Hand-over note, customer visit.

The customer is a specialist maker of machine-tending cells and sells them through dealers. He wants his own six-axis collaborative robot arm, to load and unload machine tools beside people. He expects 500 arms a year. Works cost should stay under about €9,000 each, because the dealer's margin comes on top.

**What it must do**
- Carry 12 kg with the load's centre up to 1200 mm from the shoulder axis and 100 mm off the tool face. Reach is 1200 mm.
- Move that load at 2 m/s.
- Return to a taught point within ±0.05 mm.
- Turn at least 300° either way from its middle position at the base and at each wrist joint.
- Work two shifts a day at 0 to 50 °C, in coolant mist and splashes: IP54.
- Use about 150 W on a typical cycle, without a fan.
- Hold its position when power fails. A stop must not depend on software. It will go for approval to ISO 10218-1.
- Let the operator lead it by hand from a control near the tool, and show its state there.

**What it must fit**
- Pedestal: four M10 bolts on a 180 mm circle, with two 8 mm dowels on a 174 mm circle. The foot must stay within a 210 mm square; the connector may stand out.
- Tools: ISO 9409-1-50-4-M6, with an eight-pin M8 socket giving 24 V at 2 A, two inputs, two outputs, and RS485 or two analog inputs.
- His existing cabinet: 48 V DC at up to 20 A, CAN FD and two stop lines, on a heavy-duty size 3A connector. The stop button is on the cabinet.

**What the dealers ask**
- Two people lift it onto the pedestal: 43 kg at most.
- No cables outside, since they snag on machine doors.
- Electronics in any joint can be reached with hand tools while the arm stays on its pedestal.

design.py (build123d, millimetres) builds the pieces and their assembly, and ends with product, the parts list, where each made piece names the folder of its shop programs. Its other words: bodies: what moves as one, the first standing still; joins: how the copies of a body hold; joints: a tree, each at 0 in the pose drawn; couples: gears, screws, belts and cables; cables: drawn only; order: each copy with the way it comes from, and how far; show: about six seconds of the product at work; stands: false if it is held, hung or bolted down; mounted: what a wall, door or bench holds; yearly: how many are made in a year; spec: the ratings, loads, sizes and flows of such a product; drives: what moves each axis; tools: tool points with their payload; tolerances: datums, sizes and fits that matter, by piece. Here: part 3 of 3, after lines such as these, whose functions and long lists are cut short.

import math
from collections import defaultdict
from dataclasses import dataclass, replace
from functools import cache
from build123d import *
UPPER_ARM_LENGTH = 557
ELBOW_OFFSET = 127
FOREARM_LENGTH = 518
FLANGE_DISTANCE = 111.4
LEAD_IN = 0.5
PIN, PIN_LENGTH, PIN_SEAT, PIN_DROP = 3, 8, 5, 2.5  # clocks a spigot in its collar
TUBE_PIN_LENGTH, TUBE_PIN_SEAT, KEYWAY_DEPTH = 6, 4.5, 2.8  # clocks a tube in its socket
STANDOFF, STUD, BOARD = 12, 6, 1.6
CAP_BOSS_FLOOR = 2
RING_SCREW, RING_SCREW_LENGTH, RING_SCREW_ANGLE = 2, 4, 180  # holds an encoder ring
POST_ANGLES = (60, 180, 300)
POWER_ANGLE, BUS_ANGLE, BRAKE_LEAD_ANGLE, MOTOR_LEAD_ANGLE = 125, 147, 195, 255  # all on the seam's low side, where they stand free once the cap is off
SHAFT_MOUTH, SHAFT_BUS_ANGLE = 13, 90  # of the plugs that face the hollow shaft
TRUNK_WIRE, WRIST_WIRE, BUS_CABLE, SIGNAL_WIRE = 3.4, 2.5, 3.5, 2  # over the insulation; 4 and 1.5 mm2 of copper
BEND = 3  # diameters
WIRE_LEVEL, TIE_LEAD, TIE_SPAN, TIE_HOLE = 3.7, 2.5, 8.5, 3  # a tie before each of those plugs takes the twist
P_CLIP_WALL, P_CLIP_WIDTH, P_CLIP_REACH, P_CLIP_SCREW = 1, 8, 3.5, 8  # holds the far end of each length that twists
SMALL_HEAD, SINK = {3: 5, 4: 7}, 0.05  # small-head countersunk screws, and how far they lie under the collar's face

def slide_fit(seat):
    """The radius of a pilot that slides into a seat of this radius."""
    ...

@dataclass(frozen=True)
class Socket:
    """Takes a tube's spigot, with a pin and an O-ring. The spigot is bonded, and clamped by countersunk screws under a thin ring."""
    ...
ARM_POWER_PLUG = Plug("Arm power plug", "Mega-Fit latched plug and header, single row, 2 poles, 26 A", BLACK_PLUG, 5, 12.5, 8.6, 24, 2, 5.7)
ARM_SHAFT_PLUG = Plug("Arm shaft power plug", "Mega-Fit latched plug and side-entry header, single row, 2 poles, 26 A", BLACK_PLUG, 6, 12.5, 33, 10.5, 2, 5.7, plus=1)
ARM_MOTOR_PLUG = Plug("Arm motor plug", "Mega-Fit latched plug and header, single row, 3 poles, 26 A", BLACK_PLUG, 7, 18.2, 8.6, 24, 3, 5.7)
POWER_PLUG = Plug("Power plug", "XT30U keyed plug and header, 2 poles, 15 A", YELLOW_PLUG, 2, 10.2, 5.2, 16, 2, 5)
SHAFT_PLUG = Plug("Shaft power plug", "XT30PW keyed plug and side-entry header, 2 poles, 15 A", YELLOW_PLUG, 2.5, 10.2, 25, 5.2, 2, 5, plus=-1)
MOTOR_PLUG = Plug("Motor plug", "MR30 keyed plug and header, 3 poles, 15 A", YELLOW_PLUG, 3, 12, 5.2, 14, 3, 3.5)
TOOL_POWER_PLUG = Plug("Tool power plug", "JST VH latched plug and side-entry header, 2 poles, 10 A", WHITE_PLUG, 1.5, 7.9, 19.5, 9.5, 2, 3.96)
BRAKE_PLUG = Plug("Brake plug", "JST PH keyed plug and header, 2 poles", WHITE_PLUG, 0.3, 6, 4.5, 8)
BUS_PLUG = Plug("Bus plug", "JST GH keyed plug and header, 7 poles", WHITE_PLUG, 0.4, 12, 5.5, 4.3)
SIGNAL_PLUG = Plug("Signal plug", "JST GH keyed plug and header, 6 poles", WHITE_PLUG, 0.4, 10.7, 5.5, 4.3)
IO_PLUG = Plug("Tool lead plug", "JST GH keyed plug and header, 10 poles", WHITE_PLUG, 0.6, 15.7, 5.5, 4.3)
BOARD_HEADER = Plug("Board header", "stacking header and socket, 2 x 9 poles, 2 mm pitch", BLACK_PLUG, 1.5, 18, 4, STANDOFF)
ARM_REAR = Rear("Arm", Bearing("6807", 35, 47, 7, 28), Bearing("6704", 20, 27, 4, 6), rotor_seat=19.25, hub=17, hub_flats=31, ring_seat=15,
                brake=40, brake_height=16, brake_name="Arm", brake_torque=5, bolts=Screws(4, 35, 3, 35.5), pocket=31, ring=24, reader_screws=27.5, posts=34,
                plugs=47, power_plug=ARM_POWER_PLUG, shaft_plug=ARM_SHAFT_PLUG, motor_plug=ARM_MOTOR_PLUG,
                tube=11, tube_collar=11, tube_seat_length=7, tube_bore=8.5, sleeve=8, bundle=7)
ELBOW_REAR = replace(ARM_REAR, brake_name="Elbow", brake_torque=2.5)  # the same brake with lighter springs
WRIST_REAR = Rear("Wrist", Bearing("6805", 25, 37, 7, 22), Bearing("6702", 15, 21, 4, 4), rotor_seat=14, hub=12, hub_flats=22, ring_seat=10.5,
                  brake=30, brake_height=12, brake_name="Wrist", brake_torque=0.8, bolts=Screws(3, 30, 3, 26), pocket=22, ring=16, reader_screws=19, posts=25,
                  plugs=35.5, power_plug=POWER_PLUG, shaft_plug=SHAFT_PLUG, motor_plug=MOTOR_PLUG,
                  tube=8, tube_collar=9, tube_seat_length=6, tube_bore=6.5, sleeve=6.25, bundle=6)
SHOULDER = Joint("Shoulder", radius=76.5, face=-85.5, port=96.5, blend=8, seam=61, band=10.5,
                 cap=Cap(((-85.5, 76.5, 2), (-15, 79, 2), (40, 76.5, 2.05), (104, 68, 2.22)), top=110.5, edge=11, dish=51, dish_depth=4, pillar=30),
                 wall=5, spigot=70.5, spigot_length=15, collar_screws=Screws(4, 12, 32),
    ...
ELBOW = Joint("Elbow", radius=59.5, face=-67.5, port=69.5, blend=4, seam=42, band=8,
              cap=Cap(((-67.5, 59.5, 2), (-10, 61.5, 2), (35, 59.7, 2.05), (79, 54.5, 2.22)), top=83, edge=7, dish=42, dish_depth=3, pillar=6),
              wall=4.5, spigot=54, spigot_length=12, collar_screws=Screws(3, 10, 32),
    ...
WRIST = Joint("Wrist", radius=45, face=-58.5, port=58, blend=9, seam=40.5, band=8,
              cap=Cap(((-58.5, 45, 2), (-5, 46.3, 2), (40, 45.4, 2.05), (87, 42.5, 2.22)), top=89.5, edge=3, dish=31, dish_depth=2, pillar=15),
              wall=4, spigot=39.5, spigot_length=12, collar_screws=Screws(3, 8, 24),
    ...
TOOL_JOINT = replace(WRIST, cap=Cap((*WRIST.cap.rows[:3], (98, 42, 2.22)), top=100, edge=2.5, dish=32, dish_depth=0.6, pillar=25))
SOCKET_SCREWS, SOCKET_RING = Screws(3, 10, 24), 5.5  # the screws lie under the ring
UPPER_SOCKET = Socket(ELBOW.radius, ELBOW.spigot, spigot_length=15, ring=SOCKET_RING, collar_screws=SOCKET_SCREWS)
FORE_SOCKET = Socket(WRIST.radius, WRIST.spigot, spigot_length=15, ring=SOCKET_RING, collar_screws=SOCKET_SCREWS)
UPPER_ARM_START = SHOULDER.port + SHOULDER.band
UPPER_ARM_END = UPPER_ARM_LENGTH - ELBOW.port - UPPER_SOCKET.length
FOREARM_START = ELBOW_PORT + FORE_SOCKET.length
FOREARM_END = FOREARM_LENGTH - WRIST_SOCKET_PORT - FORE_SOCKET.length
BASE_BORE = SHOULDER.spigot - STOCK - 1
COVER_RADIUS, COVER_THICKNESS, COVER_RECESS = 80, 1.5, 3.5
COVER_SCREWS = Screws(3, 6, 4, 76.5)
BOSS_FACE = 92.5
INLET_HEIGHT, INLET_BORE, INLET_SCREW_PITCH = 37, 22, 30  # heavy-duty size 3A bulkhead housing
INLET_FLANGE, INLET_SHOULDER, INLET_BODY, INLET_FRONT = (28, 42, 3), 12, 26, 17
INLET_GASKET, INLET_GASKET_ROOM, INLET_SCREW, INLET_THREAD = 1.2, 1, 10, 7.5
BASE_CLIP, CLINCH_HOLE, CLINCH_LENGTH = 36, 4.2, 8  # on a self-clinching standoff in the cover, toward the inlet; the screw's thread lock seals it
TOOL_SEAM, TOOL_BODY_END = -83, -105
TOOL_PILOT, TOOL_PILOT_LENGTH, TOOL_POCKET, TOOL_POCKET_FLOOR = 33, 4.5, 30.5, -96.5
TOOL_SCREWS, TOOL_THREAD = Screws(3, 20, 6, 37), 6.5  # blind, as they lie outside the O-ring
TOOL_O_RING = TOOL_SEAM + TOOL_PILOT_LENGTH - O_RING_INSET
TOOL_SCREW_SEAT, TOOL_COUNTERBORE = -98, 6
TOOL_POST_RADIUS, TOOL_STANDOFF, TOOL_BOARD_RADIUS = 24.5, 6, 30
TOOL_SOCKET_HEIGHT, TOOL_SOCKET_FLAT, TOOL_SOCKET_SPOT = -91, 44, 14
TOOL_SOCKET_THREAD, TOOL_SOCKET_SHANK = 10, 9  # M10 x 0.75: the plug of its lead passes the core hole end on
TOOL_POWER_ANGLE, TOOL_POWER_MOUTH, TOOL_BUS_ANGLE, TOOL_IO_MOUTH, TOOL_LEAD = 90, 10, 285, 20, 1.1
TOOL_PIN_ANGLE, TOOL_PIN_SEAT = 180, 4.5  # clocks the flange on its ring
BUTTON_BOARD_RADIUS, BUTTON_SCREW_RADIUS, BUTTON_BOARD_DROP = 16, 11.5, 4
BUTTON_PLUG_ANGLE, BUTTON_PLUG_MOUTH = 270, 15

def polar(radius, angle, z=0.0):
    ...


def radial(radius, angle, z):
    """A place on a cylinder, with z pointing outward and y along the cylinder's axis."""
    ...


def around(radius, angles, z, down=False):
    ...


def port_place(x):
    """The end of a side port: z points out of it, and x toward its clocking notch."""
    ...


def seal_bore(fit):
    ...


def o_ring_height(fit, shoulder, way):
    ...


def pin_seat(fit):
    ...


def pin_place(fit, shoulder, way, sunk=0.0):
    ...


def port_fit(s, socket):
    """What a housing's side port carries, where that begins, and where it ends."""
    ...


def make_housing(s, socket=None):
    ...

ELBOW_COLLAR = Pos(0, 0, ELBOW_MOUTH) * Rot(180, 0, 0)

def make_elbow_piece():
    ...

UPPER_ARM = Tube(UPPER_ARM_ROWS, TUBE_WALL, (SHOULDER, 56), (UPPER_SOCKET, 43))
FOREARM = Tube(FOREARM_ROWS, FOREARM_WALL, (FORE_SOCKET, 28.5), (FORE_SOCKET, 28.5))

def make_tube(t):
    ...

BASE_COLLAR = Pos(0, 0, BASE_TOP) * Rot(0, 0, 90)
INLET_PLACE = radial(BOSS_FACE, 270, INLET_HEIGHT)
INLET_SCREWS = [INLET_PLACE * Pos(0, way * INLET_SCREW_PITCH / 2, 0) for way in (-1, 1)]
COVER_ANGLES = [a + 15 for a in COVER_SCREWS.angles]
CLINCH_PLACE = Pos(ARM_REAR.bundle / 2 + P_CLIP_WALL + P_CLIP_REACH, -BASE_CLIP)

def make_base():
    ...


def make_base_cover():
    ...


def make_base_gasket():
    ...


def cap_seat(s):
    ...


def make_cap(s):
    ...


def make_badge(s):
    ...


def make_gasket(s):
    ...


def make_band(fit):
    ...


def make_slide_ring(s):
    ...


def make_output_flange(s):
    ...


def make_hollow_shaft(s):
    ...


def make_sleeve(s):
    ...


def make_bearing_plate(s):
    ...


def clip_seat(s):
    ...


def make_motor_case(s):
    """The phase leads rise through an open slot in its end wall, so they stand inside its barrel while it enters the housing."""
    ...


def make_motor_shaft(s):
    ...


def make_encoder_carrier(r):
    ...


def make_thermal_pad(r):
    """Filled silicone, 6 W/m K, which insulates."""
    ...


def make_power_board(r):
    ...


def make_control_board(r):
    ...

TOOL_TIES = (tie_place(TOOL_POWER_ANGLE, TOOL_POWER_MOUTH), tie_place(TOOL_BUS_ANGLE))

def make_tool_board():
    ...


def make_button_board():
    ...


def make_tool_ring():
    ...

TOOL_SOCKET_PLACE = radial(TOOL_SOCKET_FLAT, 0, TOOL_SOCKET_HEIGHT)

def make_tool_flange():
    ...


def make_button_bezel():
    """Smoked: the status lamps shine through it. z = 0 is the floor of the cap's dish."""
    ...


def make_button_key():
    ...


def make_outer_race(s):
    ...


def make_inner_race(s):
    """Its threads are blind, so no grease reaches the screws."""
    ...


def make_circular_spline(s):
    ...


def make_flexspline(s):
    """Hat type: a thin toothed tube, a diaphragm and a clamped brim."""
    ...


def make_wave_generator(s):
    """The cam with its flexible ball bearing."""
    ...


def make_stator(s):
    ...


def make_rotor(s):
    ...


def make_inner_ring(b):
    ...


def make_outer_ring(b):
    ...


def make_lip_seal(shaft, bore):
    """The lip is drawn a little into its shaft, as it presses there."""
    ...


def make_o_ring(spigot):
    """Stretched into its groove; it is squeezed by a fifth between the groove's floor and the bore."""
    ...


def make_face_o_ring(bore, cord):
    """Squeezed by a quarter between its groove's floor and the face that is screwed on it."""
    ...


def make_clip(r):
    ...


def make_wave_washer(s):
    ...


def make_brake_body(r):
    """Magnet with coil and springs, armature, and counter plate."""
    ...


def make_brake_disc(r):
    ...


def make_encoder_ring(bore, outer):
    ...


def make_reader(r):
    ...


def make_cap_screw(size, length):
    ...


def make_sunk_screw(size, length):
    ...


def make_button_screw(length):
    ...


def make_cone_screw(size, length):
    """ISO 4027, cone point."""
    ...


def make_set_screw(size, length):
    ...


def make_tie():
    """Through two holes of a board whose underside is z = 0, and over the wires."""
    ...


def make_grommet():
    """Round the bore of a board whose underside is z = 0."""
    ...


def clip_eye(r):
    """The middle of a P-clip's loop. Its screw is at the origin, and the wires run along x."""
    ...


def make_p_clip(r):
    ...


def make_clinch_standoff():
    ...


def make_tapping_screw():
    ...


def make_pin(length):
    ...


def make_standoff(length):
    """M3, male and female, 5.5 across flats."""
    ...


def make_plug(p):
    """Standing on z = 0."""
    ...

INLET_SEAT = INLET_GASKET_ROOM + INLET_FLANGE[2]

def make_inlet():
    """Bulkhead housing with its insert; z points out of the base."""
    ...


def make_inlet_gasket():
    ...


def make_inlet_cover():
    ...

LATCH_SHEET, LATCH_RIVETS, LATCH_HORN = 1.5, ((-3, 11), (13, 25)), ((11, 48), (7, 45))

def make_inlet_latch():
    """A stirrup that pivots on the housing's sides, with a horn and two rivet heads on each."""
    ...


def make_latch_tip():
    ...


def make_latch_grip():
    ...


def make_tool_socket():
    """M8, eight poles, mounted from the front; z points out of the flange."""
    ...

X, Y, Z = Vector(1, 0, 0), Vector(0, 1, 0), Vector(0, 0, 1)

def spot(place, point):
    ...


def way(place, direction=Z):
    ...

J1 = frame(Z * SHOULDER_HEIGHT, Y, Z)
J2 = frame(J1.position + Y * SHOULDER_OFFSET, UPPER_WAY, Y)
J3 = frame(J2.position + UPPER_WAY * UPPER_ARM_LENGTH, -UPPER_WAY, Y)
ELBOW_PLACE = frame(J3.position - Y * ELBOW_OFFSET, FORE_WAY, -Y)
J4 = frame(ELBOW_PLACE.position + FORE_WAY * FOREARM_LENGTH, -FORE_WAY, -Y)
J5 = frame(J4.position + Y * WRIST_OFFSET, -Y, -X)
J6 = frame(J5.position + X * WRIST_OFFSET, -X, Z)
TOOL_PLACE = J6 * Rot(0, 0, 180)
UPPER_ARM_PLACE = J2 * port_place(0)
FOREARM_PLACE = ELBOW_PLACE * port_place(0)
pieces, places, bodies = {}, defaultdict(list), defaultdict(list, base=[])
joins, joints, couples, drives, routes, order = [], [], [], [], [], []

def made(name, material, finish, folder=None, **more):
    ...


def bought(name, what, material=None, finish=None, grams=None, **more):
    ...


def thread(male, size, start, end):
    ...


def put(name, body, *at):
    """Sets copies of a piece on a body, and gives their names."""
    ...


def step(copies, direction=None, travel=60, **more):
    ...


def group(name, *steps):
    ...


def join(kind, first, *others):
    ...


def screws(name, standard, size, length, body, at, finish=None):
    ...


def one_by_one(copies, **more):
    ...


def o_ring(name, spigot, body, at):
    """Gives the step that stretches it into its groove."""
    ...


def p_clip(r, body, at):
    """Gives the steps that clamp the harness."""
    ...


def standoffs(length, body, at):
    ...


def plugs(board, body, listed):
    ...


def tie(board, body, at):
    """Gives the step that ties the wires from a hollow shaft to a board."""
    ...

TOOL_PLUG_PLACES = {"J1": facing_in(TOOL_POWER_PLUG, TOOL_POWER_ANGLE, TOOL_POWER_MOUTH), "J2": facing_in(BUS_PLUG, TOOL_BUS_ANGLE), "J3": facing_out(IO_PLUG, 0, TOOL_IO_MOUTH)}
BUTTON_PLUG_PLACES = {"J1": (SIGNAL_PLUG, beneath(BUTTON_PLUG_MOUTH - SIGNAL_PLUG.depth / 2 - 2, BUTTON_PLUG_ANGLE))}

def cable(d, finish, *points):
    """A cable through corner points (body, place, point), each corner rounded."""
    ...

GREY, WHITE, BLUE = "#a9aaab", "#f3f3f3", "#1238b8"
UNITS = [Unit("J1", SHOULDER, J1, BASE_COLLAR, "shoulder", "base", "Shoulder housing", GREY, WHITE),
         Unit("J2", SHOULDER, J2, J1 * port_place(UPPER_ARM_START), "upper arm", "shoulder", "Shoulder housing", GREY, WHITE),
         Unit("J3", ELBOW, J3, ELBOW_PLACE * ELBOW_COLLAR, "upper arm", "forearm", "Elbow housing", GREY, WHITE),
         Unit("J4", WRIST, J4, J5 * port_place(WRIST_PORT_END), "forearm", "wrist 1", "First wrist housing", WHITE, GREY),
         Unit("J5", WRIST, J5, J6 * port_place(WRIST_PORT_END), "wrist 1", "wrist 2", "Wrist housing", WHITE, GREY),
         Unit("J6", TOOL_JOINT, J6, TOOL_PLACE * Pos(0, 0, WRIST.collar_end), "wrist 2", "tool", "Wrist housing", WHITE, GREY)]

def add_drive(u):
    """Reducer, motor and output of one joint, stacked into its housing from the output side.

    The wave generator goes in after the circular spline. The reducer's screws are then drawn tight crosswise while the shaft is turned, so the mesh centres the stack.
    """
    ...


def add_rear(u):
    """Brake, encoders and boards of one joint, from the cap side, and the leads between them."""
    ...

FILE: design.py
def add_button(at, body, cap):
    place = at * Pos(0, 0, TOOL_JOINT.cap.floor)
    under = place * Pos(0, 0, -BUTTON_BOARD_DROP - BOARD)
    up, down = way(at), way(at, -Z)
    bezel = put(made("Button bezel", "PC", "#181818 plastic"), body, place)
    key = put(made("Button key", "silicone", "#2a2a2a rubber"), body, place)
    board = put(made("Button board", "FR4", "green"), body, under)
    plug, = plugs(board, body, [(kind, under * p) for kind, p in BUTTON_PLUG_PLACES.values()])
    held = put(bought("Button board screw", "TAPPING 2.2x6.5"), body, *[under * p for p in around(BUTTON_SCREW_RADIUS, (0, 180), 0, down=True)])
    join("glue", cap, bezel)
    r, low, high = WRIST_REAR, TOOL_JOINT.pillar_foot + SIGNAL_PLUG.height / 2, TOOL_JOINT.cap.floor - BUTTON_BOARD_DROP - BOARD - SIGNAL_PLUG.height / 2
    turn = [polar(r.plugs, BUTTON_PLUG_ANGLE + 30 * k, low + (high - low) * min(1, k / 7)) for k in range(1, 12)]
    loop = [polar(r.signal_mouth, BUTTON_PLUG_ANGLE, low), polar(r.plugs, BUTTON_PLUG_ANGLE, low), *turn, polar(r.plugs, BUTTON_PLUG_ANGLE, high), polar(BUTTON_PLUG_MOUTH - 2, BUTTON_PLUG_ANGLE, high)]
    for colour, side in (("grey", 1), ("black", -1)):  # supply with signals, and their return; the spare turn lets the cap lift off to be unplugged
        cable(SIGNAL_WIRE, f"{colour} rubber", *[(body, at, p + Z * side * SIGNAL_WIRE / 2) for p in loop])
    board_group = group("button board", step(board), step(plug, down, 10))
    return group("button cap", step(cap), step(bezel, up, 20), step(key, down, 90), step(board_group, down, 90), step(held, down, 90))


def add_cap(u):
    s, up = u.s, way(u.at)
    housing = [f"{u.housing}-{places[u.housing].index(u.at) + 1}"]
    name = "Tool joint" if s is TOOL_JOINT else s.name
    gasket = put(made(f"{s.name} cap gasket", "foam", "#909090 rubber"), u.fixed, u.at * Location(s.seam_plane))
    cap = put(made(f"{name} cap", "ABS", f"{u.cap_finish} plastic"), u.fixed, u.at)
    held = put(bought("Cap screw, nylon patch", "ISO7380 M3x6"), u.fixed, *[u.at * p for p in around(s.rear.posts, POST_ANGLES, cap_seat(s) + CAP_BOSS_FLOOR)])
    badge = put(made(f"{name} badge", "PC", "#e2e2e2 plastic" if u.cap_finish == WHITE else "#9c9d9e plastic"), u.fixed, u.at * Pos(0, 0, s.cap.floor))
    join("glue", cap, badge)  # by its adhesive film
    join("glue", housing, gasket)  # by its adhesive film: it stays on the housing when the cap is off
    return [step(gasket, up, 100), step(add_button(u.at, u.fixed, cap) if s is TOOL_JOINT else cap, up, 100), step(held, up, 20), step(badge, up, 20)]


def collar_screws(name, fit, at, body):
    screw = fit.collar_screws
    head = (SMALL_HEAD[screw.size] - screw.size) / 2
    what = bought(f"{name}, thread lock", f"small-head countersunk screw M{screw.size}x{screw.length}, head {SMALL_HEAD[screw.size]}, class 10.9", "bolt steel 23MnB4", "blackened steel",
                  round(0.006 * screw.size**2 * screw.length, 1), threads=[thread(True, screw.size, (0, 0, -head), (0, 0, -screw.length))])
    return one_by_one(put(what, body, *[at * radial(fit.collar - SINK, a, -fit.screw_drop) for a in screw.angles]))


def fasten_collar(s, at, body, holder, band_name, colour=BLUE):
    """Countersunk screws round a collar, and the band that is stretched over them."""
    held = collar_screws(f"{s.name} collar screw", s, at, body)
    band = put(made(band_name, "TPU", f"{colour} rubber", folder=f"{s.name.lower()}_band"), body, at)
    join("press", [holder], band)  # it is stretched on whole and grips by its stretch
    return [*held, step(band, in_place="opened")]


def fasten_socket(name, k, at, body, holder):
    """The screws clamp socket and spigot together; retaining compound fills what play is left, and lets go when it is heated."""
    held = collar_screws("Socket screw", k, at, body)
    ring = put(made(f"{name} ring", "silicone", f"{BLUE} rubber"), body, at)
    join("glue", [holder], [f"{name}-1"])
    join("press", [holder], ring)  # it is stretched on whole and grips by its stretch
    return [*held, step(ring, in_place="opened")]


BASE_CLIP_PLACE = CLINCH_PLACE * Pos(0, 0, COVER_RECESS - COVER_THICKNESS + CLINCH_LENGTH) * Rot(0, 0, 90)


def add_base():
    out, down = way(INLET_PLACE), [0, 0, -1]
    unit = "heavy-duty connector size 3A with gasket, latch and cover, 48 V 25 A, earth, bus and two stop lines"
    base = put(made("Base", "aluminium A356", f"{GREY} paint"), "base", Location())
    inlet = [put(bought(name, unit, material, finish, grams), "base", INLET_PLACE)[0] for name, material, finish, grams in (
        ("Base connector gasket", "rubber NBR", "black rubber", 1), ("Base connector", "zinc", "chrome", 45), ("Base connector cover", "PA6", "black plastic", 10),
        ("Base connector latch", "stainless steel 304", "stainless steel", 12), ("Base connector latch grip", "PA6", "black plastic", 1))]
    inlet += put(bought("Base connector latch tip", unit, "PA6", "black plastic", 0.1), "base", *[INLET_PLACE * Pos(side * (INLET_BODY / 2 + LATCH_SHEET), 0) for side in (-1, 1)])
    inlet_screws = screws("Base connector screw", "ISO4762", 3, INLET_SCREW, "base", [p * Pos(0, 0, INLET_SEAT) for p in INLET_SCREWS], "stainless steel")
    under = COVER_RECESS - COVER_THICKNESS
    gasket = put(made("Base cover gasket", "foam", "#909090 rubber"), "base", Pos(0, 0, COVER_RECESS))
    cover = put(made("Base cover", "aluminium 5052-H32", "aluminium"), "base", Pos(0, 0, under))
    cover_screws = screws("Base cover screw", "ISO7380", 3, COVER_SCREWS.length, "base", around(COVER_SCREWS.circle, COVER_ANGLES, under, down=True))
    post = put(bought("Clinch standoff", f"STANDOFF M3x{CLINCH_LENGTH}"), "base", CLINCH_PLACE * Pos(0, 0, under))
    join("press", cover, post)
    cover_group = group("base cover", step(cover), step(post, down, 20), *p_clip(ARM_REAR, "base", BASE_CLIP_PLACE))
    return group("base", step(base), step(inlet[:1], out, 30), step(inlet[1:2], out, 30), step(inlet_screws, out, 30), step(inlet[2:], out, 50),
                 step(gasket, down, 20), step(cover_group, down, 30), step(cover_screws, down, 20))


TOOL_BOARD_PLACE = TOOL_PLACE * Pos(0, 0, TOOL_POCKET_FLOOR + TOOL_STANDOFF)


def add_tool_end():
    """The board faces the ring's open bore: the last length of harness is plugged there first, and then threaded through J6."""
    at, up, down = TOOL_PLACE, way(J6), way(J6, -Z)
    ring = put(made("Tool ring", "aluminium 6061-T6", "polished aluminium"), "tool", at)
    flange = put(made("Tool flange", "aluminium 6061-T6", "polished aluminium"), "tool", at)
    socket = put(bought("Tool socket", "M8 panel socket, 8 poles, 24 V 2 A, M10 x 0.75 mounting thread, with O-ring and loose cores", "brass C360", "nickel", 8,
                        threads=[thread(True, TOOL_SOCKET_THREAD, (0, 0, 0), (0, 0, -TOOL_SOCKET_SHANK))]), "tool", at * TOOL_SOCKET_PLACE)
    seal = o_ring("Tool flange", TOOL_PILOT, "tool", at * Pos(0, 0, TOOL_O_RING))
    posts = standoffs(TOOL_STANDOFF, "tool", [at * p for p in around(TOOL_POST_RADIUS, POST_ANGLES, TOOL_POCKET_FLOOR)])
    board = put(made("Tool board", "FR4", "green"), "tool", TOOL_BOARD_PLACE)
    fitted = plugs(board, "tool", [(plug, TOOL_BOARD_PLACE * p) for plug, p in TOOL_PLUG_PLACES.values()])
    pin = put("Clocking pin", "tool", at * Pos(polar(TOOL_SCREWS.circle, TOOL_PIN_ANGLE, TOOL_SEAM - TOOL_PIN_SEAT)))
    join("press", flange, pin)
    ties = [tie(board, "tool", TOOL_BOARD_PLACE * place) for place in TOOL_TIES]
    board_screws = screws("Tool board screw", "ISO7380", 3, 6, "tool", [TOOL_BOARD_PLACE * p for p in around(TOOL_POST_RADIUS, POST_ANGLES, BOARD)])
    held = screws("Tool flange screw", "ISO4762", TOOL_SCREWS.size, TOOL_SCREWS.length, "tool", [at * p for p in around(TOOL_SCREWS.circle, TOOL_SCREWS.angles, TOOL_SCREW_SEAT, down=True)])
    # The socket's cores are long enough to be led through its hole before it is screwed in; their slack lies under the board, and they rise through its notch
    low, high, rise = TOOL_POCKET_FLOOR + TOOL_STANDOFF / 3, TOOL_POCKET_FLOOR + TOOL_STANDOFF + BOARD + IO_PLUG.height / 2, TOOL_IO_MOUTH + 5
    slack = [Vector(x, y, low) for x, y in ((TOOL_POCKET - 4, -2), (14, -9), (6, 0), (14, 9), (rise - 6, 1), (rise, 1))]
    ends = [Vector(x, 0, TOOL_SOCKET_HEIGHT - 1) for x in (TOOL_SOCKET_FLAT - TOOL_SOCKET_SHANK, TOOL_POCKET + 1)]
    cable(TOOL_LEAD, "grey rubber", *[("tool", at, p) for p in (*ends, *slack, Vector(rise, 0, high), Vector(TOOL_IO_MOUTH, 0, high))])
    board_group = group("tool board", step(board), *(step(c, up, 10) for c in fitted), *ties)
    return group("tool end", step(flange), step(pin, up, 20), *one_by_one(socket), step(posts, up, 30), step(board_group, up, 30), step(board_screws, up, 30),
                 seal, step(ring, up, 20), step(held, down, 40))


# The harness: a 48 V wire, its return, and a cable with the bus and both stop lines. Each has its lane in the bores and its pole in the plugs.
# All are fine-stranded and PTFE-insulated, and lie loose side by side. Each length that twists is held at both ends, with a slack loop between.
# In every board's power plug the black return goes to pin 1 and the red 48 V to pin 2.
POLES = (("red rubber", 1), ("black rubber", -1), ("purple rubber", 0))
WIRE_LANE, BUS_LANE = 1.9, 2.9  # off the axis of a hollow shaft
LOOP_WIDTH, LOOP_DROP = 0.8, 0.33  # of a loop in a side port, over the port's radius
BASE_LOOP, BASE_LOOP_RISE = 40, 7
TOOL_LOOP_HEIGHT = 9
TOOL_POWER_LOOP = ((-23, 2), (-23, -17), (-7, -17), (-2, -1))  # over the tool board
TOOL_BUS_LOOP = ((18, -17), (31.5, 0), (16, 16), (3, 0))


def in_bundle(r, pole):
    """Where a wire lies in a P-clip: across its loop, and along the clip's tab."""
    return polar(r.bundle / 2 - 1.5, 270 + 120 * pole)


def shaft_lane(u, pole):
    """Where a wire lies in a hollow shaft: on the side of its pole in the shaft plug."""
    return Y * WIRE_LANE * pole * u.s.rear.shaft_plug.plus if pole else -X * BUS_LANE


def up_the_shaft(u, pole):
    """From the output's end of the hollow shaft, over a board's grommet, to its tie and plug."""
    s, r, lane = u.s, u.s.rear, shaft_lane(u, pole)
    height = (s.brake_seat + r.power_board + BOARD if pole else s.pillar_foot) + WIRE_LEVEL
    corner, end = (lane, lane + X * SHAFT_MOUTH) if pole else (polar(lane.length, SHAFT_BUS_ANGLE + 160), polar(SHAFT_MOUTH, SHAFT_BUS_ANGLE))
    return [(u.output, u.at, lane + Z * s.well_floor), *u.points(lane + Z * (s.brake_seat + r.deck), corner + Z * height, end + Z * height)]


def down_to_port(u, lane, pole):
    """From the boards, round the brake, through the P-clip, and in a slack loop to the side port's axis."""
    s, r = u.s, u.s.rear
    aside, under, drop = in_bundle(r, pole), s.brake_seat + r.power_board - r.power_plug.height, BEND * BUS_CABLE
    channel, _, level = spot(clip_seat(s), clip_eye(r) + Vector(0, aside.Y, aside.X))
    high = under - drop + aside.Y - 1
    if pole:
        start = polar(r.plugs, POWER_ANGLE, under) + polar(pole * r.power_plug.pitch / 2, POWER_ANGLE + 90)
        upper, angles = [start, start - Z * (drop + (1 + pole) * TRUNK_WIRE / 2)], (95, 62, 30)
    else:
        top = s.pillar_foot + BUS_PLUG.height / 2
        upper, angles = [polar(r.bus_mouth, BUS_ANGLE, top), polar(r.plugs, BUS_ANGLE, top), polar(r.plugs, BUS_ANGLE, high)], (120, 95, 62, 30)
    winding = [polar(channel + 1.5, a, level + (high - level) * (a - 30) / 90) for a in angles]
    far, low = -LOOP_WIDTH * s.spigot - aside.Y, -LOOP_DROP * s.spigot - aside.Y
    loop = [Vector(channel, y, z) for y, z in ((P_CLIP_WIDTH, level), (far, level), (far, low))]
    return u.points(*upper, *winding, *loop, lane + X * channel)


def through_base(lane, pole):
    """From the connector down to the P-clip on the cover, and once round the base up to J1's shaft."""
    aside, foot = in_bundle(ARM_REAR, pole), spot(J1, lane)
    eye = spot(BASE_CLIP_PLACE, clip_eye(ARM_REAR)) + Vector(aside.X, 0, aside.Y)
    down = [eye + Vector(0, BASE_CLIP + y, z) for y, z in ((8 - BOSS_FACE, INLET_HEIGHT + aside.Y - eye.Z), (-BASE_BORE, INLET_HEIGHT + aside.Y - eye.Z), (-BASE_CLIP - 16, 0), (16 - BASE_CLIP, 0))]
    loop = [polar(BASE_LOOP + aside.X, 70 * k - 10, eye.Z + BASE_LOOP_RISE * (k + 1)) for k in range(4)]
    return [("base", Location(), p) for p in (*down, *loop, Vector(foot.X, foot.Y, loop[-1].Z + BASE_LOOP_RISE))]


def over_tool_board(lane, pole):
    """From a plug of the tool board and its tie, in a slack loop up to J6's shaft."""
    mouth, angle, corners = (TOOL_POWER_MOUTH, TOOL_POWER_ANGLE, TOOL_POWER_LOOP) if pole else (SHAFT_MOUTH, TOOL_BUS_ANGLE, TOOL_BUS_LOOP)
    level, middle = BOARD + WIRE_LEVEL, sum(map(Vector, corners), Vector()) / len(corners)
    end = polar(mouth, angle, level) + polar(pole * TOOL_POWER_PLUG.pitch / 2, angle - 90)
    loop = [Vector(c) + (Vector(c) - middle).normalized() * pole * WRIST_WIRE * 0.6 + Z * z for c, z in zip(corners, (TOOL_LOOP_HEIGHT, TOOL_LOOP_HEIGHT, TOOL_LOOP_HEIGHT, level))]
    return [("tool", TOOL_BOARD_PLACE, p) for p in (end, *loop[::-1], lane.rotate(Axis.Z, 180) + Z * TOOL_LOOP_HEIGHT)]


def lane_in_port(u, source, lane):
    """A lane of another joint's shaft, as it lies across this joint's port."""
    across = spot(source.at, lane) - source.at.position
    return Vector(0, across.dot(Vector(way(u.at, Y))), across.dot(Vector(way(u.at))))

def add_harness():
    j1, j2, j3, j4, j5, j6 = UNITS
    for finish, pole in POLES:
        def run(wire, *points):
            cable(wire if pole else BUS_CABLE, finish, *points)

        def port_and_shaft(u, source):
            return [*down_to_port(u, lane_in_port(u, source, shaft_lane(source, pole)), pole), *up_the_shaft(source, pole)]

        def into_tube(u, across):
            return [*down_to_port(u, across, pole), (u.fixed, u.at, across + X * (u.s.port + 40))]

        free = Vector(0, -2 * pole, -3 * (pole == 0))
        run(TRUNK_WIRE, *through_base(shaft_lane(j1, pole), pole), *up_the_shaft(j1, pole))
        run(TRUNK_WIRE, *port_and_shaft(j1, j2))
        run(TRUNK_WIRE, *into_tube(j2, free), *into_tube(j3, free.rotate(Axis.Z, 180))[::-1])
        corner = spot(J3, shaft_lane(j3, pole) - Z * (ELBOW_OFFSET + free.Z))
        run(WRIST_WIRE, *into_tube(j4, free), ("forearm", Location(), corner), *up_the_shaft(j3, pole))
        run(WRIST_WIRE, *port_and_shaft(j5, j4))
        run(WRIST_WIRE, *port_and_shaft(j6, j5))
        run(WRIST_WIRE, *over_tool_board(shaft_lane(j6, pole), pole), *up_the_shaft(j6, pole))


def add_tube(name, t, colour, body, at, sizes):
    """A tube with the pin and the O-ring of each end; sizes names the two O-rings."""
    tube, steps = put(made(name, "aluminium A356", f"{colour} paint"), body, at), []
    for (fit, shoulder, way_out), size in zip(t.ends, sizes):
        kind = bought("Tube pin", f"ISO2338 {PIN}x{TUBE_PIN_LENGTH}") if isinstance(fit, Socket) else "Clocking pin"
        pin = put(kind, body, at * pin_place(fit, shoulder, way_out, pin_seat(fit)))
        join("press", tube, pin)
        steps += [*one_by_one(pin), o_ring(f"{size} spigot", seal_bore(fit), body, at * Pos(0, 0, o_ring_height(fit, shoulder, way_out)))]
    return group(f"{name.lower()} tube", step(tube), *steps)


def add_arm():
    modules = [group(u.name, *add_drive(u), *add_rear(u)) for u in UNITS]
    caps = [add_cap(u) for u in UNITS]
    base, tool_end = add_base(), add_tool_end()
    upper_arm = add_tube("Upper arm", UPPER_ARM, GREY, "upper arm", UPPER_ARM_PLACE, ("Shoulder", "Elbow"))
    elbow = put(made("Elbow piece", "aluminium A356", f"{WHITE} paint"), "forearm", ELBOW_PLACE)
    forearm = add_tube("Forearm", FOREARM, WHITE, "forearm", FOREARM_PLACE, ("Wrist", "Wrist"))
    j1, j2, j3, j4, j5, j6 = UNITS
    order.extend([
        step(base),
        step(modules[0], way(J1)), *fasten_collar(SHOULDER, j1.collar, "base", "Base-1", "Shoulder band"),
        step(modules[1], way(J2)), *fasten_collar(SHOULDER, j2.collar, "shoulder", "Shoulder housing-1", "Shoulder band"),
        step(upper_arm, way(J2, X)), *fasten_collar(SHOULDER, J2 * port_place(UPPER_ARM_START), "upper arm", "Shoulder housing-2", "Shoulder band"),
        step(modules[2], way(J2, X)), *fasten_socket("Upper arm", UPPER_SOCKET, J3 * port_place(UPPER_ARM_LENGTH - UPPER_ARM_END), "upper arm", "Elbow housing-1"),
        step(elbow, way(J3, -Z)), *fasten_collar(ELBOW, j3.collar, "forearm", "Elbow piece-1", "Elbow band"),
        step(forearm, way(ELBOW_PLACE, X)), *fasten_socket("Forearm", FORE_SOCKET, ELBOW_PLACE * port_place(FOREARM_START), "forearm", "Elbow piece-1"),
        step(modules[3], way(ELBOW_PLACE, X)), *fasten_socket("Forearm", FORE_SOCKET, J4 * port_place(FOREARM_LENGTH - FOREARM_END), "forearm", "First wrist housing-1"),
        step(modules[4], way(J4, -Z)), *fasten_collar(WRIST, j4.collar, "wrist 1", "Wrist housing-1", "Wrist band"),
        step(modules[5], way(J5, -Z)), *fasten_collar(WRIST, j5.collar, "wrist 2", "Wrist housing-2", "Wrist band"),
        step(tool_end, way(J6, -Z)), *fasten_collar(WRIST, j6.collar, "tool", "Tool ring-1", "Tool band", WHITE),
        *(s for steps in caps for s in steps)])
    add_harness()


add_arm()


# ================================================================ fits
def rounded(point):
    return [round(v, 3) for v in point]


def fits(face, *features):
    """A piece seats on this face; its first fit is its register."""
    return {"general": "ISO 2768-mK", "datums": [rounded(face), features[0]["at"]], "features": list(features)}


def sized(radius, z, size, place=Location()):
    return {"at": rounded(spot(place, (-radius, 0, z))), "size": size}


def collar_seat(fit, place):
    return sized(fit.spigot, -3 * LEAD_IN, "H7", place)


def collar_fits(fit, place, *more):
    return fits(spot(place, (1 - fit.collar, 0, 0)), collar_seat(fit, place), *more)


def all_fits():
    """Seats are bored to H7. A pilot is drawn at the top of f6, so h6 on its drawn size gives that fit."""
    listed = {"Base": collar_fits(SHOULDER, BASE_COLLAR), "Tool ring": collar_fits(WRIST, Pos(0, 0, WRIST.collar_end)),
              "Elbow piece": collar_fits(ELBOW, ELBOW_COLLAR, collar_seat(FORE_SOCKET, port_place(FOREARM_START))),
              "Upper arm": fits((-SHOULDER.collar, 0, UPPER_ARM_START), sized(slide_fit(SHOULDER.spigot), UPPER_ARM_START - 3 * LEAD_IN, "h6"))}
    for name, s, socket in (("Shoulder", SHOULDER, None), ("Elbow", ELBOW, UPPER_SOCKET), ("First wrist", WRIST, FORE_SOCKET), ("Wrist", WRIST, None)):
        fit, _, end = port_fit(s, socket)
        listed[f"{name} housing"] = fits((1 - s.bore, 0, s.shoulder), sized(s.bore, s.brim, "H7"), collar_seat(fit, port_place(end)))
    for s in (SHOULDER, ELBOW, WRIST):
        rim, r = slide_fit(s.bore), s.rear
        listed[f"{s.name} motor case"] = fits((3 - rim, 0, s.shoulder), sized(rim, s.plate_top + s.case_flange / 2, "h6"), sized(r.bearing.D / 2, s.brake_seat - 2, "H7"))
        listed[f"{s.name} bearing plate"] = fits((3 - rim, 0, s.plate_top), sized(rim, s.brim + s.plate / 2, "h6"), sized(s.front.D / 2, s.plate_top - 2, "H7"))
        listed[f"{s.name} output flange"] = fits((-s.output_screws.circle, 0, s.spline_face), sized(slide_fit(s.spigot), s.collar_end - 3 * LEAD_IN, "h6"))
    return listed


def copies(name, piece):
    return [at * piece for at in places[name]]


if __name__ == "__main__":
    assembly = Compound(children=[
        *copies("Base", make_base()),  # Base
        *copies("Base cover", make_base_cover()),  # Base cover
        *copies("Base cover gasket", make_base_gasket()),  # Base cover gasket
        *copies("Clinch standoff", make_clinch_standoff()),  # Clinch standoff
        *copies("Base connector", make_inlet()),  # Base connector
        *copies("Base connector gasket", make_inlet_gasket()),  # Base connector gasket
        *copies("Base connector cover", make_inlet_cover()),  # Base connector cover
        *copies("Base connector latch", make_inlet_latch()),  # Base connector latch
        *copies("Base connector latch grip", make_latch_grip()),  # Base connector latch grip
        *copies("Base connector latch tip", make_latch_tip()),  # Base connector latch tip
        *copies("Base connector screw, thread lock", make_cap_screw(3, INLET_SCREW)),  # Base connector screw, thread lock
        *copies("Base cover screw, thread lock", make_button_screw(COVER_SCREWS.length)),  # Base cover screw, thread lock
        *copies("Shoulder housing", make_housing(SHOULDER)),  # Shoulder housing
        *copies("Upper arm", make_tube(UPPER_ARM)),  # Upper arm
        *copies("Elbow housing", make_housing(ELBOW, UPPER_SOCKET)),  # Elbow housing
        *copies("Elbow piece", make_elbow_piece()),  # Elbow piece
        *copies("Forearm", make_tube(FOREARM)),  # Forearm
        *copies("First wrist housing", make_housing(WRIST, FORE_SOCKET)),  # First wrist housing
        *copies("Wrist housing", make_housing(WRIST)),  # Wrist housing
        *copies("Upper arm ring", make_band(UPPER_SOCKET)),  # Upper arm ring
        *copies("Forearm ring", make_band(FORE_SOCKET)),  # Forearm ring
        *copies("Tool band", make_band(WRIST)),  # Tool band
        *copies("Socket screw, thread lock", make_sunk_screw(SOCKET_SCREWS.size, SOCKET_SCREWS.length)),  # Socket screw, thread lock
        *copies("Clocking pin", make_pin(PIN_LENGTH)),  # Clocking pin
        *copies("Tube pin", make_pin(TUBE_PIN_LENGTH)),  # Tube pin
        *copies("Shoulder cap", make_cap(SHOULDER)),  # Shoulder cap
        *copies("Shoulder badge", make_badge(SHOULDER)),  # Shoulder badge
        *copies("Shoulder cap gasket", make_gasket(SHOULDER)),  # Shoulder cap gasket
        *copies("Shoulder band", make_band(SHOULDER)),  # Shoulder band
        *copies("Shoulder slide ring", make_slide_ring(SHOULDER)),  # Shoulder slide ring
        *copies("Shoulder output flange", make_output_flange(SHOULDER)),  # Shoulder output flange
        *copies("Shoulder spigot O-ring", make_o_ring(seal_bore(SHOULDER))),  # Shoulder spigot O-ring
        *copies("Shoulder spline O-ring", make_face_o_ring(SHOULDER.spline_o_ring, SHOULDER.cord)),  # Shoulder spline O-ring
        *copies("Shoulder brim O-ring", make_face_o_ring(SHOULDER.brim_o_ring, SHOULDER.cord)),  # Shoulder brim O-ring
        *copies("Shoulder hollow shaft", make_hollow_shaft(SHOULDER)),  # Shoulder hollow shaft
        *copies("Shoulder bore sleeve", make_sleeve(SHOULDER)),  # Shoulder bore sleeve
        *copies("Shoulder output bearing outer ring", make_outer_race(SHOULDER)),  # Shoulder output bearing outer ring
        *copies("Shoulder output bearing inner ring", make_inner_race(SHOULDER)),  # Shoulder output bearing inner ring
        *copies("Shoulder circular spline", make_circular_spline(SHOULDER)),  # Shoulder circular spline
        *copies("Shoulder flexspline", make_flexspline(SHOULDER)),  # Shoulder flexspline
        *copies("Shoulder wave generator", make_wave_generator(SHOULDER)),  # Shoulder wave generator
        *copies("Shoulder bearing plate", make_bearing_plate(SHOULDER)),  # Shoulder bearing plate
        *copies("Shoulder motor case", make_motor_case(SHOULDER)),  # Shoulder motor case
        *copies("Shoulder motor shaft", make_motor_shaft(SHOULDER)),  # Shoulder motor shaft
        *copies("Shoulder stator", make_stator(SHOULDER)),  # Shoulder stator
        *copies("Shoulder rotor", make_rotor(SHOULDER)),  # Shoulder rotor
        *copies("Shoulder front bearing inner ring", make_inner_ring(SHOULDER.front)),  # Shoulder front bearing inner ring
        *copies("Shoulder front bearing outer ring", make_outer_ring(SHOULDER.front)),  # Shoulder front bearing outer ring
        *copies("Shoulder wave washer", make_wave_washer(SHOULDER)),  # Shoulder wave washer
        *copies("Shoulder motor lip seal", make_lip_seal(SHOULDER.track, SHOULDER.front_seal)),  # Shoulder motor lip seal
        *copies("Shoulder output lip seal", make_lip_seal(SHOULDER.nose, SHOULDER.nose_seal)),  # Shoulder output lip seal
        *copies("Shoulder reducer screw, thread lock", make_cap_screw(SHOULDER.main_screws.size, SHOULDER.main_screws.length)),  # Shoulder reducer screw, thread lock
        *copies("Shoulder cam screw, thread lock", make_cap_screw(SHOULDER.cam_screws.size, SHOULDER.cam_screws.length)),  # Shoulder cam screw, thread lock
        *copies("Shoulder flange screw, thread lock", make_cap_screw(SHOULDER.output_screws.size, SHOULDER.output_screws.length)),  # Shoulder flange screw, thread lock
        *copies("Shoulder collar screw, thread lock", make_sunk_screw(SHOULDER.collar_screws.size, SHOULDER.collar_screws.length)),  # Shoulder collar screw, thread lock
        *copies("Elbow cap", make_cap(ELBOW)),  # Elbow cap
        *copies("Elbow badge", make_badge(ELBOW)),  # Elbow badge
        *copies("Elbow cap gasket", make_gasket(ELBOW)),  # Elbow cap gasket
        *copies("Elbow band", make_band(ELBOW)),  # Elbow band
        *copies("Elbow slide ring", make_slide_ring(ELBOW)),  # Elbow slide ring
        *copies("Elbow output flange", make_output_flange(ELBOW)),  # Elbow output flange
        *copies("Elbow spigot O-ring", make_o_ring(seal_bore(ELBOW))),  # Elbow spigot O-ring
        *copies("Elbow spline O-ring", make_face_o_ring(ELBOW.spline_o_ring, ELBOW.cord)),  # Elbow spline O-ring
        *copies("Elbow brim O-ring", make_face_o_ring(ELBOW.brim_o_ring, ELBOW.cord)),  # Elbow brim O-ring
        *copies("Elbow hollow shaft", make_hollow_shaft(ELBOW)),  # Elbow hollow shaft
        *copies("Elbow bore sleeve", make_sleeve(ELBOW)),  # Elbow bore sleeve
        *copies("Elbow output bearing outer ring", make_outer_race(ELBOW)),  # Elbow output bearing outer ring
        *copies("Elbow output bearing inner ring", make_inner_race(ELBOW)),  # Elbow output bearing inner ring
        *copies("Elbow circular spline", make_circular_spline(ELBOW)),  # Elbow circular spline
        *copies("Elbow flexspline", make_flexspline(ELBOW)),  # Elbow flexspline
        *copies("Elbow wave generator", make_wave_generator(ELBOW)),  # Elbow wave generator
        *copies("Elbow bearing plate", make_bearing_plate(ELBOW)),  # Elbow bearing plate
        *copies("Elbow motor case", make_motor_case(ELBOW)),  # Elbow motor case
        *copies("Elbow motor shaft", make_motor_shaft(ELBOW)),  # Elbow motor shaft
        *copies("Elbow stator", make_stator(ELBOW)),  # Elbow stator
        *copies("Elbow rotor", make_rotor(ELBOW)),  # Elbow rotor
        *copies("Elbow front bearing inner ring", make_inner_ring(ELBOW.front)),  # Elbow front bearing inner ring
        *copies("Elbow front bearing outer ring", make_outer_ring(ELBOW.front)),  # Elbow front bearing outer ring
        *copies("Elbow wave washer", make_wave_washer(ELBOW)),  # Elbow wave washer
        *copies("Elbow motor lip seal", make_lip_seal(ELBOW.track, ELBOW.front_seal)),  # Elbow motor lip seal
        *copies("Elbow output lip seal", make_lip_seal(ELBOW.nose, ELBOW.nose_seal)),  # Elbow output lip seal
        *copies("Elbow reducer screw, thread lock", make_cap_screw(ELBOW.main_screws.size, ELBOW.main_screws.length)),  # Elbow reducer screw, thread lock
        *copies("Elbow cam screw, thread lock", make_cap_screw(ELBOW.cam_screws.size, ELBOW.cam_screws.length)),  # Elbow cam screw, thread lock
        *copies("Elbow flange screw, thread lock", make_cap_screw(ELBOW.output_screws.size, ELBOW.output_screws.length)),  # Elbow flange screw, thread lock
        *copies("Elbow collar screw, thread lock", make_sunk_screw(ELBOW.collar_screws.size, ELBOW.collar_screws.length)),  # Elbow collar screw, thread lock
        *copies("Wrist cap", make_cap(WRIST)),  # Wrist cap
        *copies("Wrist badge", make_badge(WRIST)),  # Wrist badge
        *copies("Wrist cap gasket", make_gasket(WRIST)),  # Wrist cap gasket
        *copies("Wrist band", make_band(WRIST)),  # Wrist band
        *copies("Wrist slide ring", make_slide_ring(WRIST)),  # Wrist slide ring
        *copies("Wrist output flange", make_output_flange(WRIST)),  # Wrist output flange
        *copies("Wrist spigot O-ring", make_o_ring(seal_bore(WRIST))),  # Wrist spigot O-ring
        *copies("Wrist spline O-ring", make_face_o_ring(WRIST.spline_o_ring, WRIST.cord)),  # Wrist spline O-ring
        *copies("Wrist brim O-ring", make_face_o_ring(WRIST.brim_o_ring, WRIST.cord)),  # Wrist brim O-ring
        *copies("Wrist hollow shaft", make_hollow_shaft(WRIST)),  # Wrist hollow shaft
        *copies("Wrist bore sleeve", make_sleeve(WRIST)),  # Wrist bore sleeve
        *copies("Wrist output bearing outer ring", make_outer_race(WRIST)),  # Wrist output bearing outer ring
        *copies("Wrist output bearing inner ring", make_inner_race(WRIST)),  # Wrist output bearing inner ring
        *copies("Wrist circular spline", make_circular_spline(WRIST)),  # Wrist circular spline
        *copies("Wrist flexspline", make_flexspline(WRIST)),  # Wrist flexspline
        *copies("Wrist wave generator", make_wave_generator(WRIST)),  # Wrist wave generator
        *copies("Wrist bearing plate", make_bearing_plate(WRIST)),  # Wrist bearing plate
        *copies("Wrist motor case", make_motor_case(WRIST)),  # Wrist motor case
        *copies("Wrist motor shaft", make_motor_shaft(WRIST)),  # Wrist motor shaft
        *copies("Wrist stator", make_stator(WRIST)),  # Wrist stator
        *copies("Wrist rotor", make_rotor(WRIST)),  # Wrist rotor
        *copies("Wrist front bearing inner ring", make_inner_ring(WRIST.front)),  # Wrist front bearing inner ring
        *copies("Wrist front bearing outer ring", make_outer_ring(WRIST.front)),  # Wrist front bearing outer ring
        *copies("Wrist wave washer", make_wave_washer(WRIST)),  # Wrist wave washer
        *copies("Wrist motor lip seal", make_lip_seal(WRIST.track, WRIST.front_seal)),  # Wrist motor lip seal
        *copies("Wrist output lip seal", make_lip_seal(WRIST.nose, WRIST.nose_seal)),  # Wrist output lip seal
        *copies("Wrist reducer screw, thread lock", make_cap_screw(WRIST.main_screws.size, WRIST.main_screws.length)),  # Wrist reducer screw, thread lock
        *copies("Wrist cam screw, thread lock", make_cap_screw(WRIST.cam_screws.size, WRIST.cam_screws.length)),  # Wrist cam screw, thread lock
        *copies("Wrist flange screw, thread lock", make_cap_screw(WRIST.output_screws.size, WRIST.output_screws.length)),  # Wrist flange screw, thread lock
        *copies("Wrist collar screw, thread lock", make_sunk_screw(WRIST.collar_screws.size, WRIST.collar_screws.length)),  # Wrist collar screw, thread lock
        *copies("Arm rear bearing inner ring", make_inner_ring(ARM_REAR.bearing)),  # Arm rear bearing inner ring
        *copies("Arm rear bearing outer ring", make_outer_ring(ARM_REAR.bearing)),  # Arm rear bearing outer ring
        *copies("Arm retaining ring", make_clip(ARM_REAR)),  # Arm retaining ring
        *copies("Arm support bearing inner ring", make_inner_ring(ARM_REAR.support)),  # Arm support bearing inner ring
        *copies("Arm support bearing outer ring", make_outer_ring(ARM_REAR.support)),  # Arm support bearing outer ring
        *copies("Arm brake body", make_brake_body(ARM_REAR)),  # Arm brake body
        *copies("Arm brake disc", make_brake_disc(ARM_REAR)),  # Arm brake disc
        *copies("Elbow brake body", make_brake_body(ELBOW_REAR)),  # Elbow brake body
        *copies("Elbow brake disc", make_brake_disc(ELBOW_REAR)),  # Elbow brake disc
        *copies("Arm encoder carrier", make_encoder_carrier(ARM_REAR)),  # Arm encoder carrier
        *copies("Arm thermal pad", make_thermal_pad(ARM_REAR)),  # Arm thermal pad
        *copies("Arm motor encoder reader", make_reader(ARM_REAR)),  # Arm motor encoder reader
        *copies("Arm output encoder reader", make_reader(ARM_REAR)),  # Arm output encoder reader
        *copies("Arm power board", make_power_board(ARM_REAR)),  # Arm power board
        *copies("Arm control board", make_control_board(ARM_REAR)),  # Arm control board
        *copies("Arm motor encoder ring", make_encoder_ring(ARM_REAR.ring_seat, ARM_REAR.ring)),  # Arm motor encoder ring
        *copies("Arm output encoder ring", make_encoder_ring(ARM_REAR.support.d / 2, ARM_REAR.ring)),  # Arm output encoder ring
        *copies("Arm brake screw, thread lock", make_cap_screw(ARM_REAR.bolts.size, ARM_REAR.bolts.length)),  # Arm brake screw, thread lock
        *copies("Wrist rear bearing inner ring", make_inner_ring(WRIST_REAR.bearing)),  # Wrist rear bearing inner ring
        *copies("Wrist rear bearing outer ring", make_outer_ring(WRIST_REAR.bearing)),  # Wrist rear bearing outer ring
        *copies("Wrist retaining ring", make_clip(WRIST_REAR)),  # Wrist retaining ring
        *copies("Wrist support bearing inner ring", make_inner_ring(WRIST_REAR.support)),  # Wrist support bearing inner ring
        *copies("Wrist support bearing outer ring", make_outer_ring(WRIST_REAR.support)),  # Wrist support bearing outer ring
        *copies("Wrist brake body", make_brake_body(WRIST_REAR)),  # Wrist brake body
        *copies("Wrist brake disc", make_brake_disc(WRIST_REAR)),  # Wrist brake disc
        *copies("Wrist encoder carrier", make_encoder_carrier(WRIST_REAR)),  # Wrist encoder carrier
        *copies("Wrist thermal pad", make_thermal_pad(WRIST_REAR)),  # Wrist thermal pad
        *copies("Wrist motor encoder reader", make_reader(WRIST_REAR)),  # Wrist motor encoder reader
        *copies("Wrist output encoder reader", make_reader(WRIST_REAR)),  # Wrist output encoder reader
        *copies("Wrist power board", make_power_board(WRIST_REAR)),  # Wrist power board
        *copies("Wrist control board", make_control_board(WRIST_REAR)),  # Wrist control board
        *copies("Wrist motor encoder ring", make_encoder_ring(WRIST_REAR.ring_seat, WRIST_REAR.ring)),  # Wrist motor encoder ring
        *copies("Wrist output encoder ring", make_encoder_ring(WRIST_REAR.support.d / 2, WRIST_REAR.ring)),  # Wrist output encoder ring
        *copies("Wrist brake screw, thread lock", make_cap_screw(WRIST_REAR.bolts.size, WRIST_REAR.bolts.length)),  # Wrist brake screw, thread lock
        *copies("Reader screw, thread lock", make_cap_screw(2, 6)),  # Reader screw, thread lock
        *copies("Standoff 12, thread lock", make_standoff(STANDOFF)),  # Standoff 12, thread lock
        *copies("Standoff 30, thread lock", make_standoff(SHOULDER.cap.pillar)),  # Standoff 30, thread lock
        *copies("Standoff 6, thread lock", make_standoff(ELBOW.cap.pillar)),  # Standoff 6, thread lock
        *copies("Standoff 15, thread lock", make_standoff(WRIST.cap.pillar)),  # Standoff 15, thread lock
        *copies("Standoff 25, thread lock", make_standoff(TOOL_JOINT.cap.pillar)),  # Standoff 25, thread lock
        *copies("Arm power plug", make_plug(ARM_POWER_PLUG)),  # Arm power plug
        *copies("Arm shaft power plug", make_plug(ARM_SHAFT_PLUG)),  # Arm shaft power plug
        *copies("Arm motor plug", make_plug(ARM_MOTOR_PLUG)),  # Arm motor plug
        *copies("Power plug", make_plug(POWER_PLUG)),  # Power plug
        *copies("Shaft power plug", make_plug(SHAFT_PLUG)),  # Shaft power plug
        *copies("Motor plug", make_plug(MOTOR_PLUG)),  # Motor plug
        *copies("Tool power plug", make_plug(TOOL_POWER_PLUG)),  # Tool power plug
        *copies("Brake plug", make_plug(BRAKE_PLUG)),  # Brake plug
        *copies("Bus plug", make_plug(BUS_PLUG)),  # Bus plug
        *copies("Signal plug", make_plug(SIGNAL_PLUG)),  # Signal plug
        *copies("Tool lead plug", make_plug(IO_PLUG)),  # Tool lead plug
        *copies("Board header", make_plug(BOARD_HEADER)),  # Board header
        *copies("Cap screw, nylon patch", make_button_screw(6)),  # Cap screw, nylon patch
        *copies("Cable tie", make_tie()),  # Cable tie
        *copies("Board grommet", make_grommet()),  # Board grommet
        *copies("P-clip 7", make_p_clip(ARM_REAR)),  # P-clip 7
        *copies("P-clip 6", make_p_clip(WRIST_REAR)),  # P-clip 6
        *copies("P-clip screw, thread lock", make_button_screw(P_CLIP_SCREW)),  # P-clip screw, thread lock
        *copies("Encoder set screw, thread lock", make_set_screw(RING_SCREW, RING_SCREW_LENGTH)),  # Encoder set screw, thread lock
        *copies("Encoder zero screw, thread lock", make_cone_screw(RING_SCREW, RING_SCREW_LENGTH)),  # Encoder zero screw, thread lock
        *copies("Tool joint cap", make_cap(TOOL_JOINT)),  # Tool joint cap
        *copies("Tool joint badge", make_badge(TOOL_JOINT)),  # Tool joint badge
        *copies("Button bezel", make_button_bezel()),  # Button bezel
        *copies("Button key", make_button_key()),  # Button key
        *copies("Button board", make_button_board()),  # Button board
        *copies("Button board screw", make_tapping_screw()),  # Button board screw
        *copies("Tool ring", make_tool_ring()),  # Tool ring
        *copies("Tool flange", make_tool_flange()),  # Tool flange
        *copies("Tool flange screw, thread lock", make_cap_screw(TOOL_SCREWS.size, TOOL_SCREWS.length)),  # Tool flange screw, thread lock
        *copies("Tool flange O-ring", make_o_ring(TOOL_PILOT)),  # Tool flange O-ring
        *copies("Tool socket", make_tool_socket()),  # Tool socket
        *copies("Tool board", make_tool_board()),  # Tool board
        *copies("Tool board screw, thread lock", make_button_screw(6)),  # Tool board screw, thread lock
    ])

product = {
    "name": "Six-axis collaborative robot arm, 12 kg payload, 1200 mm reach",
    "yearly": 500,
    "pieces": pieces,
    "bodies": dict(bodies),
    "joins": joins,
    "tolerances": all_fits(),
    "joints": joints,
    "couples": couples,
    "drives": drives,
    # Size 32 is the largest reducer that the shoulder's barrel takes. It carries 12 kg whose centre is within 1200 of J2, and 11 kg at 1280.
    "tools": [{"on": "Tool flange-1", "at": list(spot(J6, Z * -FLANGE_DISTANCE)), "payload_kg": 12}],
    # 48 V, 20 A, fused in the cabinet, enters at the base connector and is chained from power board to power board, and on to the tool board:
    # 4 mm2 and 26 A plugs as far as J3, 1.5 mm2 and 15 A plugs beyond. The controller keeps the sum within 20 A; 12 kg raised at the tool's 2 m/s takes 15 A.
    # The connector's earth contact is bonded to the base through its shell and the bare face of the boss. No mains voltage enters the arm.
    # The stop button is on the cabinet. Its safety relay opens two lines, which run in the purple cable and are fed by nothing in the arm:
    # GATE (12 V, 0.1 A) is the only supply of all gate drivers; HOLD (48 V, 1.2 A) is the only supply of all brake coils, and its loss also trips each PWM timer's break input.
    # No diode or converter joins HOLD to the 48 V. A stop takes the torque off and closes the brakes, without firmware and whatever the motors feed back. The 48 V stays on,
    # with the cabinet's braking resistor across it, and encoders, bus and gripper stay alive. A key on the cabinet shuts HOLD while GATE stays open, to free one axis at a time.
    # Each power board makes 12 V (0.5 A) from the 48 V for its control board, which makes 5 V for the encoders and a 3.3 V for each of its two processors.
    # The second processor, with its own clock and bus port, reads the output encoder and the phase currents, and compares its figures with those of the first.
    # Beyond a limit of speed or force, or when the two disagree, it opens GATE and the brake's switch on that joint and tells the cabinet.
    # The tool board, behind a 3 A fuse, makes 24 V (2 A) for the tool socket, and with a converter of its own 3.3 V for its processor.
    # Motor: the three-phase bridge on the joint's power board, by three phase wires to the motor plug (rms, lasting and at peak: 17 and 28 A on J1 and J2, 10 and 15 A on J3, 5 and 7 A on the wrist).
    # Its heat goes through filled vias, a thermal pad and the encoder carrier into brake, motor case and housing.
    # Brake: two low-side switches in series on the power board, by the orange lead. HOLD itself works one of them, so every stop ends in the 70 V clamp, and the brake closes fast.
    # Motor and output encoder: a serial port of each processor, by the grey leads. The control board stores which of its two turns a joint is in.
    # Hand-guiding button and status lamps: the panel port of J6's control board. Tool inputs and outputs: the tool board, by the socket's lead.
    "cables": routes,
    "order": order,
    "show": [{"move": {"J1": -50, "J2": 60, "J3": -5, "J4": -55}, "seconds": 1.4},
             {"move": {"J1": -50, "J2": 82, "J3": 5, "J4": -87, "J6": 90}, "seconds": 0.8},
             {"move": {"J1": -20, "J2": 45, "J3": -25, "J4": -20, "J6": 180}, "seconds": 0.9},
             {"move": {"J1": 55, "J2": 70, "J3": -20, "J4": -50, "J5": 90, "J6": 360}, "seconds": 1.4},
             {"move": {"J1": 0, "J2": 0, "J3": 0, "J4": 0, "J5": 0, "J6": 0}, "seconds": 1.8}],
    "stands": False,
    "mounted": ["Base-1"],
    "spec": {"grams": 38900, "volts": 48, "watts": 150, "ip": 54, "celsius": [0, 50], "mates": [["Tool flange-1", "PCD 50"], ["Base-1", "PCD 180"]]},
}
